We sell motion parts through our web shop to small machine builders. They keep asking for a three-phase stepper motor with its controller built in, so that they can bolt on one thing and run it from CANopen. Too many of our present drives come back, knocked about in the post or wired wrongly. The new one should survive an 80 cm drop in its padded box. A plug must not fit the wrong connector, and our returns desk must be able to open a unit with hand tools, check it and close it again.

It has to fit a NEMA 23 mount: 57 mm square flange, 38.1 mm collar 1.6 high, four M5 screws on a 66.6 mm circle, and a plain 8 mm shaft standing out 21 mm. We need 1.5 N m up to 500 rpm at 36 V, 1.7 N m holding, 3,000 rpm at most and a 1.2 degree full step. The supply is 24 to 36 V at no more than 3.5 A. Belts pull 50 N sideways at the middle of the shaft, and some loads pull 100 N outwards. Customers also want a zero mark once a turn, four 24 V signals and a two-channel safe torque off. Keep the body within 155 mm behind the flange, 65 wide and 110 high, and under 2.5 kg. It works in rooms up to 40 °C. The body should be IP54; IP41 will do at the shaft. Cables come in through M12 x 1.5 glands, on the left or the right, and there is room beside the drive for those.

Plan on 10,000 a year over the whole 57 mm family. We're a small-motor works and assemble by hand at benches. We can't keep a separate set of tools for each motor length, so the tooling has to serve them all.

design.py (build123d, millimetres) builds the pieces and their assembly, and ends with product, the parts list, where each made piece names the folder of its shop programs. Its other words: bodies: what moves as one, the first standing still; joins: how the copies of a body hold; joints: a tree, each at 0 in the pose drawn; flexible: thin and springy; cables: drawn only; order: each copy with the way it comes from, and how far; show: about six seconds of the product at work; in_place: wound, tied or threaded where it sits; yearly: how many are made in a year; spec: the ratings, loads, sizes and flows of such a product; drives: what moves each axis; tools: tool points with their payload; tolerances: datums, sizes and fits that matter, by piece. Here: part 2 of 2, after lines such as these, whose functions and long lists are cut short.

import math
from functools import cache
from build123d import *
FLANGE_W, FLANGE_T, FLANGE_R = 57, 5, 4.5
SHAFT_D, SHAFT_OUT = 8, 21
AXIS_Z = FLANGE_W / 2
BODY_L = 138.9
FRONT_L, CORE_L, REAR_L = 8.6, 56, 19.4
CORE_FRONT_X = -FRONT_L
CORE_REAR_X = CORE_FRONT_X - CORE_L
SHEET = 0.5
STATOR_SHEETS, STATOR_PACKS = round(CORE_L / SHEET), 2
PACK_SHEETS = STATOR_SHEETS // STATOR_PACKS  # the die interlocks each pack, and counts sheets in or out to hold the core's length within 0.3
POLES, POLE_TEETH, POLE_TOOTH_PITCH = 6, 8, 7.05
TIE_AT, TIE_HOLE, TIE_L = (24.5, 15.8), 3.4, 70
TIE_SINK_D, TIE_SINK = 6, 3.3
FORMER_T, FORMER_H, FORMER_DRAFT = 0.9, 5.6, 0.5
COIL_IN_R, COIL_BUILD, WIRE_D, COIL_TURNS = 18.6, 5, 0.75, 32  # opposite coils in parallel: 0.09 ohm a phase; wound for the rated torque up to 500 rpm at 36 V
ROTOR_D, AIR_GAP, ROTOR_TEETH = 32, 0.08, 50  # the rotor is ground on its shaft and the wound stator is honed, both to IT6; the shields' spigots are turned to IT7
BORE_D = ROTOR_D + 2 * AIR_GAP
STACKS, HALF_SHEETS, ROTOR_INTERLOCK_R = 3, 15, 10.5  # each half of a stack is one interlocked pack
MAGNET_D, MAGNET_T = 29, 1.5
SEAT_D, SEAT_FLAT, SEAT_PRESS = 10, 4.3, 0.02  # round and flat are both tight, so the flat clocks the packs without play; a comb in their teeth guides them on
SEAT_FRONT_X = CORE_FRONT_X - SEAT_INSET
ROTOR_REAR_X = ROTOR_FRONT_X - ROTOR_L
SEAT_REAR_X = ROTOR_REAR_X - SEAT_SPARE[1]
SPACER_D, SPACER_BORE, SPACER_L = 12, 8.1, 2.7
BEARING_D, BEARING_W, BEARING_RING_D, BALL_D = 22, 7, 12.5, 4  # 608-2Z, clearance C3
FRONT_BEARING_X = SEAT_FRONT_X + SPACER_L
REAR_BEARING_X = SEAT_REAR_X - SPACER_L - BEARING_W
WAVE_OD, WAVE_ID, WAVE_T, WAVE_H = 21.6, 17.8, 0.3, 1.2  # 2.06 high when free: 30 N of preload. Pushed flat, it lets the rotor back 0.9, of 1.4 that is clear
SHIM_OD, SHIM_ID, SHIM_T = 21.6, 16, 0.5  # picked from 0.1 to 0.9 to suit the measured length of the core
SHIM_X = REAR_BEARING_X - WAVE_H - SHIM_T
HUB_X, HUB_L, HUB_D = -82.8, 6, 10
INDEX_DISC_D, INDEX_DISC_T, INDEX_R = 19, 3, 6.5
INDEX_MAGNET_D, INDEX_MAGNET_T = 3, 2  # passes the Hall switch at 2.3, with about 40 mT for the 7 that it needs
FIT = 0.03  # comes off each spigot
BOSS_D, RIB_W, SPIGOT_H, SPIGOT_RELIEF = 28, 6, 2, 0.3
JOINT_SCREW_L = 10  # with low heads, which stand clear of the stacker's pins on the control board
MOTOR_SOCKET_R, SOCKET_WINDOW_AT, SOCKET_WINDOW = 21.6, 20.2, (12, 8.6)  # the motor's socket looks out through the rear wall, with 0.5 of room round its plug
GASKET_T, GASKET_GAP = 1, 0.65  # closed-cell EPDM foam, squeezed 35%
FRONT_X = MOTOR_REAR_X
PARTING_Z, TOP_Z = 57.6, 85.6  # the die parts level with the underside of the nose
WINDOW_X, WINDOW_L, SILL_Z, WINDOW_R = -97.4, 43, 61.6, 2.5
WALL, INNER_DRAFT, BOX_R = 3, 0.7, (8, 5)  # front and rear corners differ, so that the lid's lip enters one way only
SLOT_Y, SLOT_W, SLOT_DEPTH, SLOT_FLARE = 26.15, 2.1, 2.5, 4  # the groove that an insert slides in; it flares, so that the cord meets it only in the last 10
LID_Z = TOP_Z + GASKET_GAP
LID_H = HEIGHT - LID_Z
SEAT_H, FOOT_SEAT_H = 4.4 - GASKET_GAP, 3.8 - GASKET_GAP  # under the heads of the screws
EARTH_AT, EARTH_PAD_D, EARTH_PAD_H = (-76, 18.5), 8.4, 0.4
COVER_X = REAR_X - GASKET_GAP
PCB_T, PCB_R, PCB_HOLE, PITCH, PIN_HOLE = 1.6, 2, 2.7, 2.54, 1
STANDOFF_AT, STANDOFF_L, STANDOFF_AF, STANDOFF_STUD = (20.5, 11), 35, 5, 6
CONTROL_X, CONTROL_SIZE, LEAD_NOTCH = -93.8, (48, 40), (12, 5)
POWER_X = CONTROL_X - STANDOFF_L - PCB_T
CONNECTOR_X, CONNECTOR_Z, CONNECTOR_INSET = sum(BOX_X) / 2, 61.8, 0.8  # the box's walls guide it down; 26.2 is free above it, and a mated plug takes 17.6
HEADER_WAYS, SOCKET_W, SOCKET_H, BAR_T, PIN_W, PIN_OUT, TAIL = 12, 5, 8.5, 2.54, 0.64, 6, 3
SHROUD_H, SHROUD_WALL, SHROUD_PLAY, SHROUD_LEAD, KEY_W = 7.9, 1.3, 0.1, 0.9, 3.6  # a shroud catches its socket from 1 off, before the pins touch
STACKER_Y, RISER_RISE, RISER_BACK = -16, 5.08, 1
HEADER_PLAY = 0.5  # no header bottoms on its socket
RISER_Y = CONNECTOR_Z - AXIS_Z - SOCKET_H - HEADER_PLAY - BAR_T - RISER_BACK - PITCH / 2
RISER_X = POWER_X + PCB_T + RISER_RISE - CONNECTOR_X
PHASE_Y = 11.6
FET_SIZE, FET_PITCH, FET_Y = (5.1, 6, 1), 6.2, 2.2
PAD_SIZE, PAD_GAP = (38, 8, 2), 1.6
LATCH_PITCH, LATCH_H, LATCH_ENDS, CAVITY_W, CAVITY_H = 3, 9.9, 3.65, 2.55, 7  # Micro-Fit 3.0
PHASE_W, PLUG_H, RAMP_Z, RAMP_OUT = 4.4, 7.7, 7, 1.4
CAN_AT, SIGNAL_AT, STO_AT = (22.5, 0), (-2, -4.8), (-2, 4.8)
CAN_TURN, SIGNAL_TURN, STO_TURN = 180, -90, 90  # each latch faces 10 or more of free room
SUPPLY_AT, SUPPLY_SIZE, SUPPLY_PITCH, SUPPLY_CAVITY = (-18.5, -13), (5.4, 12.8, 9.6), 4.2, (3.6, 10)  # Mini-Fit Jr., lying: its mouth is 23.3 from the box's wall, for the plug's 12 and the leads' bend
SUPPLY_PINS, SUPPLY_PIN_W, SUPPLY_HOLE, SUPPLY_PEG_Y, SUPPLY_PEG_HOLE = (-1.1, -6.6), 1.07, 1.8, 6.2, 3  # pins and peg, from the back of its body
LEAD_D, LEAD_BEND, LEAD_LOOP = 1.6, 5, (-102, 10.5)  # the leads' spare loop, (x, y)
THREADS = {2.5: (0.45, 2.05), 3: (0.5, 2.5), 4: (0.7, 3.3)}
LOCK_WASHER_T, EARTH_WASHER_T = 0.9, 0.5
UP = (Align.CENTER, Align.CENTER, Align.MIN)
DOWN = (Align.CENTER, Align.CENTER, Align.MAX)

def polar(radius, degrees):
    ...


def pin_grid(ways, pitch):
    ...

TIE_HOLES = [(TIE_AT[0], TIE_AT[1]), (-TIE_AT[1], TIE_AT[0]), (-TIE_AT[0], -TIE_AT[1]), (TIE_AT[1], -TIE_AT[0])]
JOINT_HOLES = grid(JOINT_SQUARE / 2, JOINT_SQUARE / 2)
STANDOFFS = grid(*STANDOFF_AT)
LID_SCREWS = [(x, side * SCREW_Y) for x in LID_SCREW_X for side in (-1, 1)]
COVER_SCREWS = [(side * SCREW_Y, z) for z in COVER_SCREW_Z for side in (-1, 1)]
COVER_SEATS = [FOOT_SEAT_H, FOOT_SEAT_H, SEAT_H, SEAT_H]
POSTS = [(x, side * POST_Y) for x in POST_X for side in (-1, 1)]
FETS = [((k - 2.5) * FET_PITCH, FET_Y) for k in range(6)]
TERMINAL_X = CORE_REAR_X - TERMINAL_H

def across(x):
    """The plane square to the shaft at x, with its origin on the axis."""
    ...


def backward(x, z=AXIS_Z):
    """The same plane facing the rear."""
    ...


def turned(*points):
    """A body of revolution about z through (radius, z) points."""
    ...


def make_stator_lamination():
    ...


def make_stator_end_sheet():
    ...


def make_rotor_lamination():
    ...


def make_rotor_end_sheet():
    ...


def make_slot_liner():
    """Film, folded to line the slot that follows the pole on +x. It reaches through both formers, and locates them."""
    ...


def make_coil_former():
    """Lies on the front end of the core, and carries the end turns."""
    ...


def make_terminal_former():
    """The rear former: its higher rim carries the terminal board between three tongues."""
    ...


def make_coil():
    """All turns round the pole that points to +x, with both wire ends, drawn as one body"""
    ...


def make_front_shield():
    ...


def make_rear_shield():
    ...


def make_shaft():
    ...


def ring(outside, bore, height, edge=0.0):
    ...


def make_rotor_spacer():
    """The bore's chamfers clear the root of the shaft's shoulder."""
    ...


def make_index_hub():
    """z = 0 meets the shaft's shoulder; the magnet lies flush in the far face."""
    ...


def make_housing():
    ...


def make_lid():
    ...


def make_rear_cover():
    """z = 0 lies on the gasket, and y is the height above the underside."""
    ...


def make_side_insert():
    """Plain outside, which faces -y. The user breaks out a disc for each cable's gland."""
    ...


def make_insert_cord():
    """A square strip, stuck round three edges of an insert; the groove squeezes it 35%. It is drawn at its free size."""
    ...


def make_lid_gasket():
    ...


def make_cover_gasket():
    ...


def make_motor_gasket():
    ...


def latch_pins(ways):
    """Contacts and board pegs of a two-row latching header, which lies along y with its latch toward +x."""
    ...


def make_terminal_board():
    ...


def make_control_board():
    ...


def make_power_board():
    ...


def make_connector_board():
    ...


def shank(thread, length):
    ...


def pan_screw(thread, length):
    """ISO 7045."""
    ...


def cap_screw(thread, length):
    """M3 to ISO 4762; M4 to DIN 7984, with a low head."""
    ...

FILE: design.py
def make_lock_washer():
    """DIN 127 B, M4, pressed flat."""
    with BuildPart() as washer:
        add(ring(7.6, 4.1, LOCK_WASHER_T))
        with Locations(Location((0, -3.8, LOCK_WASHER_T / 2), (0, 30, 0))):
            Box(0.3, 3.8, 4, mode=Mode.SUBTRACT)
    return washer.part


def make_wave_washer():
    wave = (WAVE_H - WAVE_T) / 2
    rims = [Edge.make_spline([(*polar(d / 2, a), wave + wave * math.cos(math.radians(3 * a))) for a in range(0, 360, 10)], periodic=True) for d in (WAVE_ID, WAVE_OD)]
    with BuildPart() as washer:
        extrude(Face.make_surface_from_curves(*rims), amount=WAVE_T, dir=(0, 0, 1))
    return washer.part


def make_bearing_inner_ring():
    with BuildPart() as inner:
        add(ring(BEARING_RING_D, SHAFT_D, BEARING_W, 0.3))
        with Locations((0, 0, BEARING_W / 2)):  # raceway
            Torus((BEARING_D + SHAFT_D) / 4, BALL_D / 2 + 0.03, mode=Mode.SUBTRACT)
    return inner.part


def make_bearing_outer_ring():
    """Balls, cage and both shields are drawn as one body with this ring"""
    r, land, shield, w = BEARING_D / 2, 9.6, BEARING_RING_D / 2 + 0.15, BEARING_W
    with BuildPart() as outer:
        add(turned((shield, 0.3), (land, 0.3), (land, 0), (r - 0.3, 0), (r, 0.3), (r, w - 0.3), (r - 0.3, w), (land, w), (land, w - 0.3), (shield, w - 0.3)))
        with Locations((0, 0, w / 2)):
            Torus((BEARING_D + SHAFT_D) / 4, BALL_D / 2)
    return outer.part


def make_index_magnet():
    with BuildPart() as magnet:
        Cylinder(INDEX_MAGNET_D / 2, INDEX_MAGNET_T, align=UP)
    return magnet.part


def make_standoff():
    with BuildPart() as standoff:
        with BuildSketch():
            RegularPolygon(STANDOFF_AF / 2, 6, major_radius=False, rotation=30)
        extrude(amount=STANDOFF_L)
        add(turned((0, 0), *shank(2.5, STANDOFF_STUD)))
        with Locations((0, 0, STANDOFF_L)):
            Hole(2.5 / 2, STANDOFF_STUD)
    return standoff.part


def make_board_socket():
    with BuildPart() as socket:
        Box(HEADER_WAYS * PITCH, SOCKET_W, SOCKET_H, align=UP)
        with Locations((0, -SOCKET_W / 2, 0)):  # key
            Box(KEY_W, 1.6, SOCKET_H, align=UP)
        with Locations(*pin_grid(HEADER_WAYS, PITCH)):
            Box(0.6, 0.25, TAIL, align=DOWN)
            with Locations((0, 0, SOCKET_H)):
                Box(0.9, 0.9, PIN_OUT + 0.5, align=DOWN, mode=Mode.SUBTRACT)
    return socket.part


SHROUD_SIZE = (HEADER_WAYS * PITCH + 2 * (SHROUD_PLAY + SHROUD_WALL), SOCKET_W + 2 * (SHROUD_PLAY + SHROUD_WALL))


def shroud():
    """Stands round a header's pins, from the bar that ends at z = 0, with a lead-in and a slot for the socket's key."""
    with BuildPart() as box:
        with Locations((0, 0, -BAR_T)):
            Box(*SHROUD_SIZE, BAR_T + SHROUD_H, align=UP)
        Box(*[size - 2 * SHROUD_WALL for size in SHROUD_SIZE], SHROUD_H, align=UP, mode=Mode.SUBTRACT)
        chamfer(box.faces().sort_by(Axis.Z)[-1].inner_wires()[0].edges(), SHROUD_LEAD)
        with Locations((0, -SHROUD_SIZE[1] / 2, 0)):
            Box(KEY_W + 0.8, SOCKET_W, SHROUD_H, align=UP, mode=Mode.SUBTRACT)
    return box.part


def make_board_stacker():
    high = STANDOFF_L - SOCKET_H - HEADER_PLAY
    with BuildPart() as stacker:
        Box(HEADER_WAYS * PITCH, 2 * PITCH, BAR_T, align=UP)
        with Locations((0, 0, high)):
            add(shroud())
        with Locations(*[(x, y, -TAIL) for x, y in pin_grid(HEADER_WAYS, PITCH)]):
            Box(PIN_W, PIN_W, TAIL + high + PIN_OUT, align=UP)
    return stacker.part


def make_riser_header():
    """Its pins rise from the board and turn toward +y."""
    bar = PITCH / 2 + RISER_BACK
    with BuildPart() as header:
        with Locations(Location((0, bar + BAR_T, RISER_RISE), (-90, 0, 0))):
            add(shroud())
        Box(HEADER_WAYS * PITCH, 2 * PITCH, BAR_T, align=UP)
        for y in (-PITCH / 2, PITCH / 2):
            with Locations((0, y, 0)), GridLocations(PITCH, 1, HEADER_WAYS, 1):
                with Locations((0, 0, -TAIL)):
                    Box(PIN_W, PIN_W, TAIL + RISER_RISE - y + PIN_W / 2, align=UP)
                with Locations((0, 0, RISER_RISE - y)):
                    Box(PIN_W, bar + BAR_T + PIN_OUT - y, PIN_W, align=(Align.CENTER, Align.MIN, Align.CENTER))
    return header.part


def make_phase_socket():
    """Micro-Fit+ 3.0, one row, upright; the latch's ramp is on +y."""
    side = PHASE_W / 2
    with BuildPart() as socket:
        Box(2 * LATCH_PITCH + LATCH_ENDS, PHASE_W, LATCH_H, align=UP)
        with BuildSketch(Plane.YZ):
            Polygon((side, RAMP_Z), (side + RAMP_OUT, RAMP_Z), (side, LATCH_H), align=None)
        extrude(amount=0.7, both=True)
        with GridLocations(LATCH_PITCH, 1, 3, 1):
            with Locations((0, 0, LATCH_H)):
                Box(CAVITY_W, CAVITY_W, CAVITY_H, align=DOWN, mode=Mode.SUBTRACT)
            with Locations((0, 0, -TAIL)):
                Box(PIN_W, PIN_W, TAIL + 8, align=UP)
    return socket.part


def make_phase_plug():
    """In the socket's coordinates. Its latch rocks on a web, and hooks 0.6 behind the ramp."""
    side, top = PHASE_W / 2, LATCH_H + PLUG_H
    arm, hook = side + RAMP_OUT + 0.1, RAMP_Z - 0.1
    with BuildPart() as plug:
        with Locations((0, 0, LATCH_H)):
            Box(2 * LATCH_PITCH + LATCH_ENDS, PHASE_W, PLUG_H, align=UP)
            with GridLocations(LATCH_PITCH, 1, 3, 1):
                Box(CAVITY_W - 0.1, CAVITY_W - 0.1, CAVITY_H - 0.5, align=DOWN)
                Box(PIN_W, PIN_W, CAVITY_H, align=DOWN, mode=Mode.SUBTRACT)
        with BuildSketch(Plane.YZ):
            Polygon((arm, hook - 1.2), (arm + 0.8, hook - 1.2), (arm + 0.8, top), (arm, top), (arm, top - 3.4), (side, top - 3.4), (side, top - 4.2), (arm, top - 4.2),
                    (arm, hook), (arm - 0.7, hook), align=None)
        extrude(amount=1.7, both=True)
    return plug.part


def latch_header(ways):
    """Micro-Fit 3.0, two rows, upright."""
    contacts, pegs = latch_pins(ways)
    with BuildPart() as header:
        Box(7.4, ways * LATCH_PITCH + LATCH_ENDS, LATCH_H, align=UP)
        with Locations((3.7, 0, RAMP_Z)):
            Box(2 * RAMP_OUT, 1.4, 2, align=UP)
        with Locations(*[(x, y, LATCH_H) for x, y in contacts]):
            Box(CAVITY_W, CAVITY_W, CAVITY_H, align=DOWN, mode=Mode.SUBTRACT)
        with Locations(*[(x, y, -TAIL) for x, y in contacts]):
            Box(PIN_W, PIN_W, TAIL + 8, align=UP)
        with Locations(*[(x, y, -TAIL) for x, y in pegs]):
            Cylinder(0.45, TAIL + 1, align=UP)
    return header.part


def make_supply_header():
    """Mini-Fit Jr., two poles, one above the other. It lies on the board, and its plug enters from +y."""
    wide, deep, high = SUPPLY_SIZE
    cavity, depth = SUPPLY_CAVITY
    with BuildPart() as header:
        Box(wide, deep, high, align=(Align.CENTER, Align.MIN, Align.MIN))
        with Locations((0, deep - 3, high)):  # the latch's ramp
            Box(3, 2, RAMP_OUT, align=UP)
        with Locations((0, SUPPLY_PEG_Y, 0)):
            Cylinder(SUPPLY_PEG_HOLE / 2 - 0.1, TAIL, align=DOWN)
        for y, z in zip(SUPPLY_PINS, ((high - SUPPLY_PITCH) / 2, (high + SUPPLY_PITCH) / 2)):
            with Locations((0, deep, z)):
                Box(cavity, depth, cavity, align=(Align.CENTER, Align.MAX, Align.CENTER), mode=Mode.SUBTRACT)
            with Locations((0, y - SUPPLY_PIN_W / 2, z)):
                Box(SUPPLY_PIN_W, 8 - y, SUPPLY_PIN_W, align=(Align.CENTER, Align.MIN, Align.CENTER))
            with Locations((0, y, -TAIL)):
                Box(SUPPLY_PIN_W, SUPPLY_PIN_W, TAIL + z + SUPPLY_PIN_W / 2, align=UP)
    return header.part


def block(length, width, height):
    with BuildPart() as part:
        Box(length, width, height, align=UP)
    return part.part


# ================================================================ Places

def on_axis(x):
    return across(x).location


def facing_rear(x):
    return on_axis(x) * Rot(180, 0, 0)


def stator_layers():
    """(piece, x of its rear face), from the rear. Each pack ends in a pierced sheet."""
    pack = ["Stator lamination"] * (PACK_SHEETS - 1) + ["Stator end sheet"]
    return [(piece, CORE_REAR_X + k * SHEET) for k, piece in enumerate(pack * STATOR_PACKS)]


def rotor_layers():
    """(piece, place), from the rear. South packs are turned over, and neighbouring stacks meet with like poles."""
    pack = ["Rotor lamination"] * (HALF_SHEETS - 1) + ["Rotor end sheet"]
    north, south = [(piece, Location()) for piece in pack], [(piece, TURNED_OVER) for piece in reversed(pack)]
    layers, x = [], ROTOR_REAR_X
    for stack in range(STACKS):
        first, second = (south, north) if stack % 2 else (north, south)
        for piece, turn in [*first, ("Rotor magnet", Location()), *second]:
            layers.append((piece, on_axis(x) * turn))
            x += MAGNET_T if piece == "Rotor magnet" else SHEET
    return layers


TURNED_OVER = Pos(0, 0, SHEET) * Rot(0, 180, 0)
UNDERSIDE = Rot(0, 180, 0)
ON_TOP = Pos(0, 0, PCB_T)
HUB = on_axis(HUB_X) * UNDERSIDE
CONTROL, POWER, CONNECTOR = on_axis(CONTROL_X), on_axis(POWER_X), Pos(CONNECTOR_X, 0, CONNECTOR_Z)
TERMINAL = backward(TERMINAL_X).location
MOTOR_SOCKET, PHASE_SOCKET = TERMINAL * ON_TOP * Pos(0, MOTOR_SOCKET_R) * Rot(0, 0, 180), POWER * ON_TOP * Pos(0, PHASE_Y)
COVER = backward(COVER_X, 0).location
INSERTS = [Pos(WINDOW_X, -SLOT_Y, SILL_Z), Pos(WINDOW_X, SLOT_Y, SILL_Z) * Rot(0, 0, 180)]
EARTH = Pos(*EARTH_AT, LID_Z + LID_H + EARTH_PAD_H)
SQUEEZE = (GASKET_T - GASKET_GAP) / 2

if __name__ == "__main__":
    stator_lamination, stator_end, rotor_lamination, rotor_end = make_stator_lamination(), make_stator_end_sheet(), make_rotor_lamination(), make_rotor_end_sheet()
    liner, coil, phase_socket, phase_plug = make_slot_liner(), make_coil(), make_phase_socket(), make_phase_plug()
    spacer, magnet = make_rotor_spacer(), ring(MAGNET_D, SEAT_D + 0.1, MAGNET_T, 0.2)
    inner_ring, outer_ring = make_bearing_inner_ring(), make_bearing_outer_ring()
    insert, cord, standoff, socket = make_side_insert(), make_insert_cord(), make_standoff(), make_board_socket()
    tie_screw, housing_screw, cover_screw, board_screw = cap_screw(3, TIE_L), cap_screw(4, JOINT_SCREW_L), pan_screw(2.5, 10), pan_screw(2.5, 6)
    mosfet = block(*FET_SIZE)
    assembly = Compound(children=[
        on_axis(CORE_REAR_X) * make_rear_shield(),  # Rear shield-1
        facing_rear(CORE_FRONT_X) * make_front_shield(),  # Front shield-1
        *[on_axis(x) * stator_lamination for piece, x in stator_layers() if piece == "Stator lamination"],  # Stator lamination
        *[on_axis(x) * stator_end for piece, x in stator_layers() if piece == "Stator end sheet"],  # Stator end sheet
        *[on_axis(CORE_REAR_X - FORMER_T) * Rot(0, 0, k * 360 / POLES) * liner for k in range(POLES)],  # Slot liner
        on_axis(CORE_FRONT_X) * make_coil_former(),  # Coil former-1
        backward(CORE_REAR_X).location * make_terminal_former(),  # Terminal former-1
        *[on_axis(CORE_REAR_X + CORE_L / 2) * Rot(0, 0, k * 360 / POLES) * coil for k in range(POLES)],  # Coil
        *[on_axis(-TIE_SINK) * Pos(at) * tie_screw for at in TIE_HOLES],  # Tie screw
        TERMINAL * make_terminal_board(),  # Terminal board-1
        *[place * phase_socket for place in (MOTOR_SOCKET, PHASE_SOCKET)],  # Phase socket
        *[place * phase_plug for place in (MOTOR_SOCKET, PHASE_SOCKET)],  # Phase plug
        on_axis(SHIM_X) * ring(SHIM_OD, SHIM_ID, SHIM_T),  # Shim-1
        on_axis(SHIM_X + SHIM_T) * make_wave_washer(),  # Wave washer-1
        on_axis(0) * make_shaft(),  # Shaft-1
        *[place * rotor_lamination for piece, place in rotor_layers() if piece == "Rotor lamination"],  # Rotor lamination
        *[place * rotor_end for piece, place in rotor_layers() if piece == "Rotor end sheet"],  # Rotor end sheet
        *[place * magnet for piece, place in rotor_layers() if piece == "Rotor magnet"],  # Rotor magnet
        *[on_axis(x) * spacer for x in (SEAT_REAR_X - SPACER_L, SEAT_FRONT_X)],  # Rotor spacer
        *[on_axis(x) * inner_ring for x in (REAR_BEARING_X, FRONT_BEARING_X)],  # Bearing inner ring
        *[on_axis(x) * outer_ring for x in (REAR_BEARING_X, FRONT_BEARING_X)],  # Bearing outer ring
        HUB * make_index_hub(),  # Index hub-1
        HUB * Pos(0, INDEX_R, HUB_L - INDEX_MAGNET_T) * make_index_magnet(),  # Index magnet-1
        on_axis(FRONT_X - SQUEEZE) * make_motor_gasket(),  # Motor gasket-1
        Location() * make_housing(),  # Housing-1
        *[facing_rear(FRONT_X - WALL) * Pos(at) * housing_screw for at in JOINT_HOLES],  # Housing screw
        CONTROL * make_control_board(),  # Control board-1
        CONTROL * ON_TOP * Pos(0, INDEX_R) * block(1.3, 2.9, 1.1),  # Index sensor-1
        CONTROL * Pos(0, STACKER_Y) * UNDERSIDE * make_board_stacker(),  # Board stacker-1
        *[CONTROL * Pos(at) * UNDERSIDE * standoff for at in STANDOFFS],  # Standoff
        POWER * make_power_board(),  # Power board-1
        *[POWER * Pos(at) * UNDERSIDE * mosfet for at in FETS],  # MOSFET
        POWER * ON_TOP * Pos(0, STACKER_Y) * socket,  # Board socket-1
        POWER * ON_TOP * Pos(0, RISER_Y) * make_riser_header(),  # Riser header-1
        *[POWER * Pos(at) * UNDERSIDE * board_screw for at in STANDOFFS],  # Board screw
        CONNECTOR * make_connector_board(),  # Connector board-1
        CONNECTOR * Pos(RISER_X, 0) * Rot(0, 0, 90) * UNDERSIDE * socket,  # Board socket-2
        CONNECTOR * ON_TOP * Location(CAN_AT, CAN_TURN) * latch_header(6),  # CAN header-1
        CONNECTOR * ON_TOP * Location(SIGNAL_AT, SIGNAL_TURN) * latch_header(3),  # Signal header-1
        CONNECTOR * ON_TOP * Location(STO_AT, STO_TURN) * latch_header(1),  # Safety header-1
        CONNECTOR * ON_TOP * Pos(SUPPLY_AT) * make_supply_header(),  # Supply header-1
        *[Pos(x, y, CONNECTOR_Z + PCB_T) * board_screw for x, y in POSTS],  # Board screw
        POWER * Pos(0, FET_Y, (PAD_SIZE[2] - PAD_GAP) / 2 - FET_SIZE[2]) * UNDERSIDE * block(*PAD_SIZE),  # Thermal pad-1
        COVER * Pos(0, 0, SQUEEZE - GASKET_T) * make_cover_gasket(),  # Cover gasket-1
        COVER * make_rear_cover(),  # Rear cover-1
        *[COVER * Pos(x, y, seat) * cover_screw for (x, y), seat in zip(COVER_SCREWS, COVER_SEATS)],  # Cover screw
        *[place * cord for place in INSERTS],  # Insert cord
        *[place * insert for place in INSERTS],  # Side insert
        Pos(0, 0, TOP_Z - SQUEEZE) * make_lid_gasket(),  # Lid gasket-1
        Pos(0, 0, LID_Z) * make_lid(),  # Lid-1
        *[Pos(x, y, LID_Z + SEAT_H) * cover_screw for x, y in LID_SCREWS],  # Cover screw
        EARTH * ring(8, 4.3, EARTH_WASHER_T),  # Earth washer-1
        EARTH * Pos(0, 0, EARTH_WASHER_T) * make_lock_washer(),  # Lock washer-1
        EARTH * Pos(0, 0, EARTH_WASHER_T + LOCK_WASHER_T) * pan_screw(4, 8),  # Earth screw-1
    ])


# ================================================================ Product

def copies(name, count, first=1):
    return [f"{name}-{k}" for k in range(first, first + count)]


def put(names, way, travel):
    return {"put": [names] if isinstance(names, str) else names, "from": list(way), "travel": travel}


def numbered(layers):
    """The copies' names, in the layers' order."""
    pieces = [piece for piece, place in layers]
    return [f"{piece}-{pieces[:k + 1].count(piece)}" for k, piece in enumerate(pieces)]


def interlocked(name, sheets):
    """A pack, as the die stacks it."""
    return {"group": name, "steps": [put(sheet, FROM_FRONT, 5) for sheet in sheets]}


def phase_lead(colour, side):
    """From the motor's plug over the control board, out and back in a spare loop, to the plug on the power board."""
    (x, y), bend, pin = LEAD_LOOP, LEAD_BEND, side * LATCH_PITCH
    x, high, low, plug = x + pin, AXIS_Z + MOTOR_SOCKET_R, AXIS_Z + PHASE_Y, PCB_T + LATCH_H + PLUG_H
    way = [((TERMINAL_X - plug, pin, high), FROM_REAR), ((x + bend, pin, high), FROM_REAR), ((x, pin + bend, high), (0, 1, 0)), ((x, y, high), (0, 1, 0)),
           ((x, y + bend, (high + low) / 2), FROM_BELOW), ((x, y, low), (0, -1, 0)), ((x, bend - pin, low), (0, -1, 0)), ((x - bend, -pin, low), FROM_REAR), ((POWER_X + plug, -pin, low), FROM_REAR)]
    return {"d": LEAD_D, "finish": f"{colour} plastic", "through": [["frame", list(at), list(heading)] for at, heading in way]}


FROM_FRONT, FROM_REAR, FROM_ABOVE, FROM_BELOW = (1, 0, 0), (-1, 0, 0), (0, 0, 1), (0, 0, -1)
STATOR, ROTOR = numbered(stator_layers()), numbered(rotor_layers())
STATOR_PACK_SHEETS = [STATOR[k:k + PACK_SHEETS] for k in range(0, STATOR_SHEETS, PACK_SHEETS)]
ROTOR_SHEETS, MAGNETS = [layer for layer in ROTOR if "magnet" not in layer], copies("Rotor magnet", STACKS)
ROTOR_PACK_SHEETS = [ROTOR_SHEETS[k:k + HALF_SHEETS] for k in range(0, len(ROTOR_SHEETS), HALF_SHEETS)]
COILS, LINERS, FORMERS = copies("Coil", POLES), copies("Slot liner", POLES), ["Terminal former-1", "Coil former-1"]
ON_POWER_BOARD = ["Board socket-1", "Riser header-1", "Phase socket-2"]
ON_CONNECTOR_BOARD = ["CAN header-1", "Signal header-1", "Safety header-1", "Supply header-1"]
BLACK, GREY = "#1b1b1c paint", "#858070 paint"

product = {
    "name": "Integrated three-phase stepper drive, 57 mm, 24 to 36 V, CANopen",
    "yearly": 10000,  # an estimate for the 57 mm family, which shares its dies
    "pieces": {
        "Front shield": {"folder": "front_shield", "material": "aluminium A380", "finish": BLACK},
        "Rear shield": {"folder": "rear_shield", "material": "aluminium A380", "finish": BLACK},
        "Stator lamination": {"folder": "stator_lamination", "material": "electrical steel M400-50A", "finish": BLACK},  # only the outside of the bonded stack is painted
        "Stator end sheet": {"folder": "stator_end_sheet", "material": "electrical steel M400-50A", "finish": BLACK},
        "Slot liner": {"folder": "slot_liner", "material": "PET", "finish": "white plastic", "flexible": True},
        "Coil former": {"folder": "coil_former", "material": "PA6-GF30", "finish": "#e8e2d0 plastic"},
        "Terminal former": {"folder": "terminal_former", "material": "PA6-GF30", "finish": "#e8e2d0 plastic"},
        "Coil": {"bought": f"enamelled copper winding wire {WIRE_D} mm, class F, {COIL_TURNS} turns", "material": "copper", "finish": "copper", "grams": 18.4},
        "Terminal board": {"folder": "terminal_board", "material": "FR4", "finish": "green plastic"},
        "Tie screw": {"bought": f"ISO4762 M3x{TIE_L}"},
        "Shim": {"bought": "bearing shim 16 x 21.6 x 0.5, steel", "material": "spring steel", "finish": "bright steel", "grams": 0.65},
        "Wave washer": {"bought": "wave spring washer for bearing 608, 21.6 x 17.8 x 0.3, 30 N", "material": "spring steel", "finish": "bright steel", "grams": 0.28, "flexible": True},
        "Shaft": {"folder": "shaft", "material": "stainless steel 303", "finish": "stainless steel"},
        "Rotor lamination": {"folder": "rotor_lamination", "material": "electrical steel M400-50A", "finish": "bright steel"},
        "Rotor end sheet": {"folder": "rotor_end_sheet", "material": "electrical steel M400-50A", "finish": "bright steel"},
        "Rotor magnet": {"bought": "ring magnet 29 x 10.1 x 1.5, neodymium N38SH, 150 C, axially magnetised, north face marked", "material": "neodymium magnet", "finish": "nickel", "grams": 6.5},
        "Rotor spacer": {"folder": "rotor_spacer", "material": "aluminium 6061-T6", "finish": "aluminium"},
        "Bearing inner ring": {"bought": "BEARING 608 2Z C3", "material": "bearing steel 100Cr6", "finish": "bright steel", "grams": 3.3},
        "Bearing outer ring": {"bought": "BEARING 608 2Z C3", "material": "bearing steel 100Cr6", "finish": "bright steel", "grams": 8.7},
        "Index hub": {"folder": "index_hub", "material": "PA6-GF30", "finish": "black plastic"},
        "Index magnet": {"bought": "MAGNET 3x2"},
        "Motor gasket": {"folder": "motor_gasket", "material": "foam", "finish": "black rubber"},
        "Housing": {"folder": "housing", "material": "zinc", "finish": GREY},
        "Housing screw": {"bought": f"low head socket cap screw DIN 7984 M4x{JOINT_SCREW_L}, 08.8, zinc plated", "material": "zinc steel", "finish": "zinc steel", "grams": 1.5,
                          "threads": [{"male": True, "d": 4, "pitch": THREADS[4][0], "from": [0, 0, 0], "to": [0, 0, -JOINT_SCREW_L]}]},
        "Control board": {"folder": "control_board", "material": "FR4", "finish": "green plastic"},
        "Index sensor": {"bought": "Hall switch DRV5033, SOT-23, 3.3 V", "material": "epoxy", "finish": "black plastic", "grams": 0.01},
        "Board stacker": {"bought": "pin header 2x12, 2.54 mm pitch, stacking, shrouded and keyed, 26 mm high, 3 A a pin", "material": "brass", "finish": "gold", "grams": 5.2},
        "Standoff": {"bought": "male-female hexagon standoff M2.5 x 35 + 6, 5 across flats, brass", "material": "brass", "finish": "brass", "grams": 6.4,
                     "threads": [{"male": True, "d": 2.5, "pitch": 0.45, "from": [0, 0, 0], "to": [0, 0, -STANDOFF_STUD]},
                                 {"male": False, "d": 2.5, "pitch": 0.45, "from": [0, 0, STANDOFF_L], "to": [0, 0, STANDOFF_L - STANDOFF_STUD]}]},
        "Power board": {"folder": "power_board", "material": "FR4", "finish": "green plastic"},
        "MOSFET": {"bought": "MOSFET BSC117N08NS5, 80 V, 11.7 milliohm, TDSON-8", "material": "epoxy", "finish": "black plastic", "grams": 0.1},
        "Board socket": {"bought": "pin header, female 2x12, 2.54 mm pitch, keyed, 8.5 mm high, 3 A a pin", "material": "PBT-GF30", "finish": "black plastic", "grams": 1.8},
        "Riser header": {"bought": "pin header 2x12, 2.54 mm pitch, angled, shrouded and keyed, 3 A a pin", "material": "PBT-GF30", "finish": "black plastic", "grams": 3.6},
        "Phase socket": {"bought": "connector Micro-Fit+ 3.0, one row, 3 poles, keyed, 12 A, 105 C", "material": "PBT-GF30", "finish": "black plastic", "grams": 0.6},
        "Phase plug": {"bought": "plug Micro-Fit+ 3.0 with crimp contacts, one row, 3 poles, keyed, latching, 12 A, 105 C", "material": "PA6", "finish": "black plastic", "grams": 0.7},
        "Board screw": {"bought": "ISO7045 M2.5x6"},
        "Connector board": {"folder": "connector_board", "material": "FR4", "finish": "green plastic"},
        "CAN header": {"bought": "connector Micro-Fit 3.0 43045-1212, 12 poles, latching, 5 A", "material": "PBT-GF30", "finish": "black plastic", "grams": 2.2},
        "Signal header": {"bought": "connector Micro-Fit 3.0 43045-0612, 6 poles, latching, 5 A", "material": "PBT-GF30", "finish": "black plastic", "grams": 1.2},
        "Safety header": {"bought": "connector Micro-Fit 3.0 43045-0212, 2 poles, latching, 5 A", "material": "PBT-GF30", "finish": "black plastic", "grams": 0.6},
        "Supply header": {"bought": "connector Mini-Fit Jr. 4.2 mm, angled, 2 poles, keyed, latching, 13 A with high-current contacts", "material": "PA6", "finish": "black plastic", "grams": 0.9},
        "Thermal pad": {"bought": "thermal pad 38 x 8 x 2, filled silicone, 3 W/mK", "material": "silicone", "finish": "blue rubber", "grams": 2.4},
        "Cover gasket": {"folder": "cover_gasket", "material": "foam", "finish": "black rubber"},
        "Rear cover": {"folder": "rear_cover", "material": "zinc", "finish": GREY},
        "Cover screw": {"bought": "ISO7045 M2.5x10"},
        "Insert cord": {"bought": "square sealing cord 2 x 2, closed-cell EPDM foam, self-adhesive, 96 long", "material": "foam", "finish": "black rubber", "grams": 0.15},
        "Side insert": {"folder": "side_insert", "material": "zinc", "finish": GREY},
        "Lid gasket": {"folder": "lid_gasket", "material": "foam", "finish": "black rubber"},
        "Lid": {"folder": "lid", "material": "zinc", "finish": GREY},
        "Earth washer": {"bought": "small washer ISO 7092 M4, 4.3 x 8 x 0.5", "material": "zinc steel", "finish": "zinc steel", "grams": 0.14},
        "Lock washer": {"bought": "spring lock washer M4, DIN 127 B, 4.1 x 7.6 x 0.9", "material": "zinc steel", "finish": "zinc steel", "grams": 0.19},
        "Earth screw": {"bought": "ISO7045 M4x8"},
    },
    "bodies": {
        "frame": ["Rear shield-1"],
        "rotor": ["Shaft-1", *ROTOR, *copies("Rotor spacer", 2), *copies("Bearing inner ring", 2), "Index hub-1", "Index magnet-1"],
    },
    "joins": [
        # Interlocks hold each pack together. Impregnating varnish then bonds the stator's sheets, liners, formers and terminal board.
        *[[a, b, "glue"] for a, b in zip(STATOR, STATOR[1:])],
        [FORMERS[0], STATOR[0], "glue"], [FORMERS[1], STATOR[-1], "glue"], ["Terminal board-1", FORMERS[0], "glue"],
        *[[liner, FORMERS[0], "glue"] for liner in LINERS],
        *[[coil, former, "tie"] for coil in COILS for former in FORMERS],
        *[[part, "Terminal board-1", "solder"] for part in COILS + ["Phase socket-1"]],
        *[[sheet, "Shaft-1", "press"] for sheet in ROTOR_SHEETS],
        *[[magnet, "Shaft-1", "glue"] for magnet in MAGNETS],
        *[[inner, "Shaft-1", "press"] for inner in copies("Bearing inner ring", 2)],
        ["Index hub-1", "Shaft-1", "glue"], ["Index magnet-1", "Index hub-1", "glue"],
        *[[part, "Control board-1", "solder"] for part in ("Index sensor-1", "Board stacker-1")],
        *[[part, "Power board-1", "solder"] for part in ON_POWER_BOARD + copies("MOSFET", 6)],
        *[[part, "Connector board-1", "solder"] for part in ON_CONNECTOR_BOARD + ["Board socket-2"]],
        *[[plug, socket, "snap"] for plug, socket in zip(copies("Phase plug", 2), copies("Phase socket", 2))],
        # Pad, gaskets and cords are self-adhesive.
        ["Thermal pad-1", "Rear cover-1", "glue"], ["Cover gasket-1", "Rear cover-1", "glue"], ["Lid gasket-1", "Lid-1", "glue"], ["Motor gasket-1", "Rear shield-1", "glue"],
        *[[cord, insert, "glue"] for cord, insert in zip(copies("Insert cord", 2), copies("Side insert", 2))],
        # Tie, housing and board screws and the standoffs also take a medium thread-locker, which isn't listed
    ],
    "joints": [{"name": "shaft", "type": "hinge", "on": "frame", "moves": "rotor", "at": [0, 0, AXIS_Z], "axis": [1, 0, 0]}],
    "drives": [{"joint": "shaft", "by": [STATOR[STATOR_SHEETS // 2], ROTOR[len(ROTOR) // 2 - 2]], "rated": 1.5, "peak": 1.7, "speed": 18000, "brake": False}],
    "tools": [{"on": "Shaft-1", "at": [SHAFT_OUT, 0, AXIS_Z], "payload_kg": 5}],

    # Rails:
    #   VDC, 24 to 36 V (40 at most), 3.5 A: from the user's supply and its 10 A fuse on the supply header, through four pins of the riser header, to the bridge and its capacitors.
    #     A 1500 W clamp takes the rotor's 1.9 J at 45 to 55 V; all parts on this rail bear 63 V or more. A load that feeds back more needs the user's braking resistor unit.
    #   24 V, 0.3 A, current-limited: converter on the connector board; feeds the four outputs, the sensor pin and the safety jumpers, all behind diodes.
    #   12 V, 0.2 A: converter on the power board; feeds the gate drivers, and the control board through the stacker.
    #   3.3 V, 0.2 A: a converter each on the control board and the connector board; an 80 mA regulator on the power board for current sensing.
    # Motor: three phases, 5.8 A rms, from three half bridges of 80 V MOSFETs, through the three leads below, with a 12 A plug at each end, to the terminal board, which makes the star.
    # Index sensor: soldered on the control board, read by its microcontroller. Winding currents: two shunts on the power board.
    # Stop: two 24 V inputs on the safety header, through the riser header. One switches the gate drivers' supply, the other their enable line.
    #   The microcontroller reads both back. If either opens or they disagree, it drops the enable line until the fault is reset.
    # CAN and four 24 V signals: headers on the connector board, through riser header and stacker to the microcontroller.
    # There is no brake or fan in the drive; one of the four outputs can release a brake on the load, through a relay. The user's cables come in by glands in the side inserts' knock-outs, and end at the connector board.
    "cables": [phase_lead(colour, side) for colour, side in (("brown", 1), ("black", 0), ("blue", -1))],
    "order": [
        put("Rear shield-1", FROM_FRONT, 30), put("Shim-1", FROM_FRONT, 15), put("Wave washer-1", FROM_FRONT, 15),
        *[interlocked(f"stator pack {k}", pack) for k, pack in enumerate(STATOR_PACK_SHEETS, 1)],
        {"group": "terminal", "steps": [put("Terminal board-1", FROM_REAR, 10), put("Phase socket-1", FROM_REAR, 8)]},
        {"group": "stator", "steps": [  # the packs are lined up on a mandrel; the finished stator is varnished, then honed in one pass
            *[put(f"@stator pack {k + 1}", FROM_FRONT, 10) for k in range(STATOR_PACKS)],
            put(LINERS, FROM_FRONT, 60), put(FORMERS[0], FROM_REAR, 10), put(FORMERS[1], FROM_FRONT, 10),
            {"put": COILS, "in_place": "wound"}, put("@terminal", FROM_REAR, 10)]},
        put("@stator", FROM_FRONT, 25),
        *[interlocked(f"rotor pack {k}", pack) for k, pack in enumerate(ROTOR_PACK_SHEETS, 1)],
        {"group": "rotor", "steps": [  # the first pack is pressed to a stop in the fixture, and the middle magnet goes on turned over; the rotor is ground wet and washed before spacers and bearings go on
            put("Shaft-1", FROM_FRONT, 10),
            *[put(part, FROM_FRONT, SHAFT_OUT - ROTOR_REAR_X + 2) for k, magnet in enumerate(MAGNETS) for part in (f"@rotor pack {2 * k + 1}", magnet, f"@rotor pack {2 * k + 2}")],
            put("Rotor spacer-1", FROM_REAR, 35), put(["Bearing inner ring-1", "Bearing outer ring-1"], FROM_REAR, 35),
            put("Rotor spacer-2", FROM_FRONT, 35), put(["Bearing inner ring-2", "Bearing outer ring-2"], FROM_FRONT, 35)]},
        put("@rotor", FROM_FRONT, 95), put("Front shield-1", FROM_FRONT, 35), put(copies("Tie screw", 4), FROM_FRONT, 80),  # a mandrel guides the rotor in against its magnets' pull
        {"group": "index", "steps": [put("Index hub-1", FROM_REAR, 10), put("Index magnet-1", FROM_REAR, 5)]},
        put("@index", FROM_REAR, 12), put("Motor gasket-1", FROM_REAR, 12), put("Phase plug-1", FROM_REAR, 15),  # the harness comes ready made; its free plug passes the housing's window
        put("Housing-1", FROM_REAR, 30), put(copies("Housing screw", 4), FROM_REAR, 60),
        {"group": "control", "steps": [put("Control board-1", FROM_REAR, 10), put("Index sensor-1", FROM_FRONT, 5), put("Board stacker-1", FROM_REAR, 8)]},
        put("@control", FROM_REAR, 50), put(copies("Standoff", 4), FROM_REAR, 50),
        {"group": "power", "steps": [  # the leads' loop pays out 35, so the board is plugged in the open, behind the housing
            put("Power board-1", FROM_REAR, 10), put(copies("MOSFET", 6), FROM_REAR, 5), put(ON_POWER_BOARD, FROM_FRONT, 8), put("Phase plug-2", FROM_FRONT, 10)]},
        put("@power", FROM_REAR, 35), put(copies("Board screw", 4), FROM_REAR, 12),
        {"group": "connector", "steps": [put("Connector board-1", FROM_ABOVE, 10), put("Board socket-2", FROM_BELOW, 8), put(ON_CONNECTOR_BOARD, FROM_ABOVE, 8)]},
        put("@connector", FROM_ABOVE, 35), put(copies("Board screw", 4, 5), FROM_ABOVE, 30),
        {"group": "cover", "steps": [put("Rear cover-1", FROM_REAR, 10), put("Thermal pad-1", FROM_FRONT, 8), put("Cover gasket-1", FROM_FRONT, 8)]},
        put("@cover", FROM_REAR, 12), put(copies("Cover screw", 4), FROM_REAR, 16),
        *[{"group": f"insert {k}", "steps": [put(f"Side insert-{k}", FROM_ABOVE, 5), put(f"Insert cord-{k}", FROM_BELOW, 30)]} for k in (1, 2)],
        put("@insert 1", FROM_ABOVE, 30), put("@insert 2", FROM_ABOVE, 30),
        {"group": "lid", "steps": [put("Lid-1", FROM_ABOVE, 5), put("Lid gasket-1", FROM_BELOW, 8)]},
        put("@lid", FROM_ABOVE, 12), put(copies("Cover screw", 4, 5), FROM_ABOVE, 16),
        put("Earth washer-1", FROM_ABOVE, 6), put("Lock washer-1", FROM_ABOVE, 6), put("Earth screw-1", FROM_ABOVE, 12),
    ],
    "show": [
        {"move": {"shaft": 360}, "seconds": 1.5}, {"move": {"shaft": 450}, "seconds": 0.6}, {"move": {"shaft": 540}, "seconds": 0.6},
        {"move": {"shaft": 1440}, "seconds": 1.5, "steady": True}, {"move": {"shaft": 0}, "seconds": 2},
    ],
    "tolerances": {  # the faces that set the air gap
        **{sheet: {"features": [{"at": [0, 0, SHEET / 2], "d": BORE_D, "size": "JS6"}]} for sheet in ("Stator lamination", "Stator end sheet")},
        **{sheet: {"features": [{"at": [0, 0, SHEET / 2], "d": ROTOR_D, "size": "js6"}]} for sheet in ("Rotor lamination", "Rotor end sheet")},
        **{shield: {"features": [{"at": [0, 0, SPIGOT_H / 2], "d": BORE_D - FIT, "size": "js7"}]} for shield in ("Front shield", "Rear shield")},
    },
    "spec": {
        "size": [BODY_L + SHAFT_OUT, FLANGE_W, None], "grams": 2000, "volts": 36, "watts": 126, "ip": 41,  # the body is IP54, and only the shaft passage IP41
        "mates": [["Front shield-1", "NEMA 23"]],
        "loads": [{"on": "Shaft-1", "newtons": 50, "way": [0, 0, -1], "at": [SHAFT_OUT / 2, 0, AXIS_Z]}, {"joint": "shaft", "newton_metres": 1.7},
                  {"on": "Shaft-1", "newtons": 100, "way": [1, 0, 0], "at": [SHAFT_OUT, 0, AXIS_Z]}],
    },
}
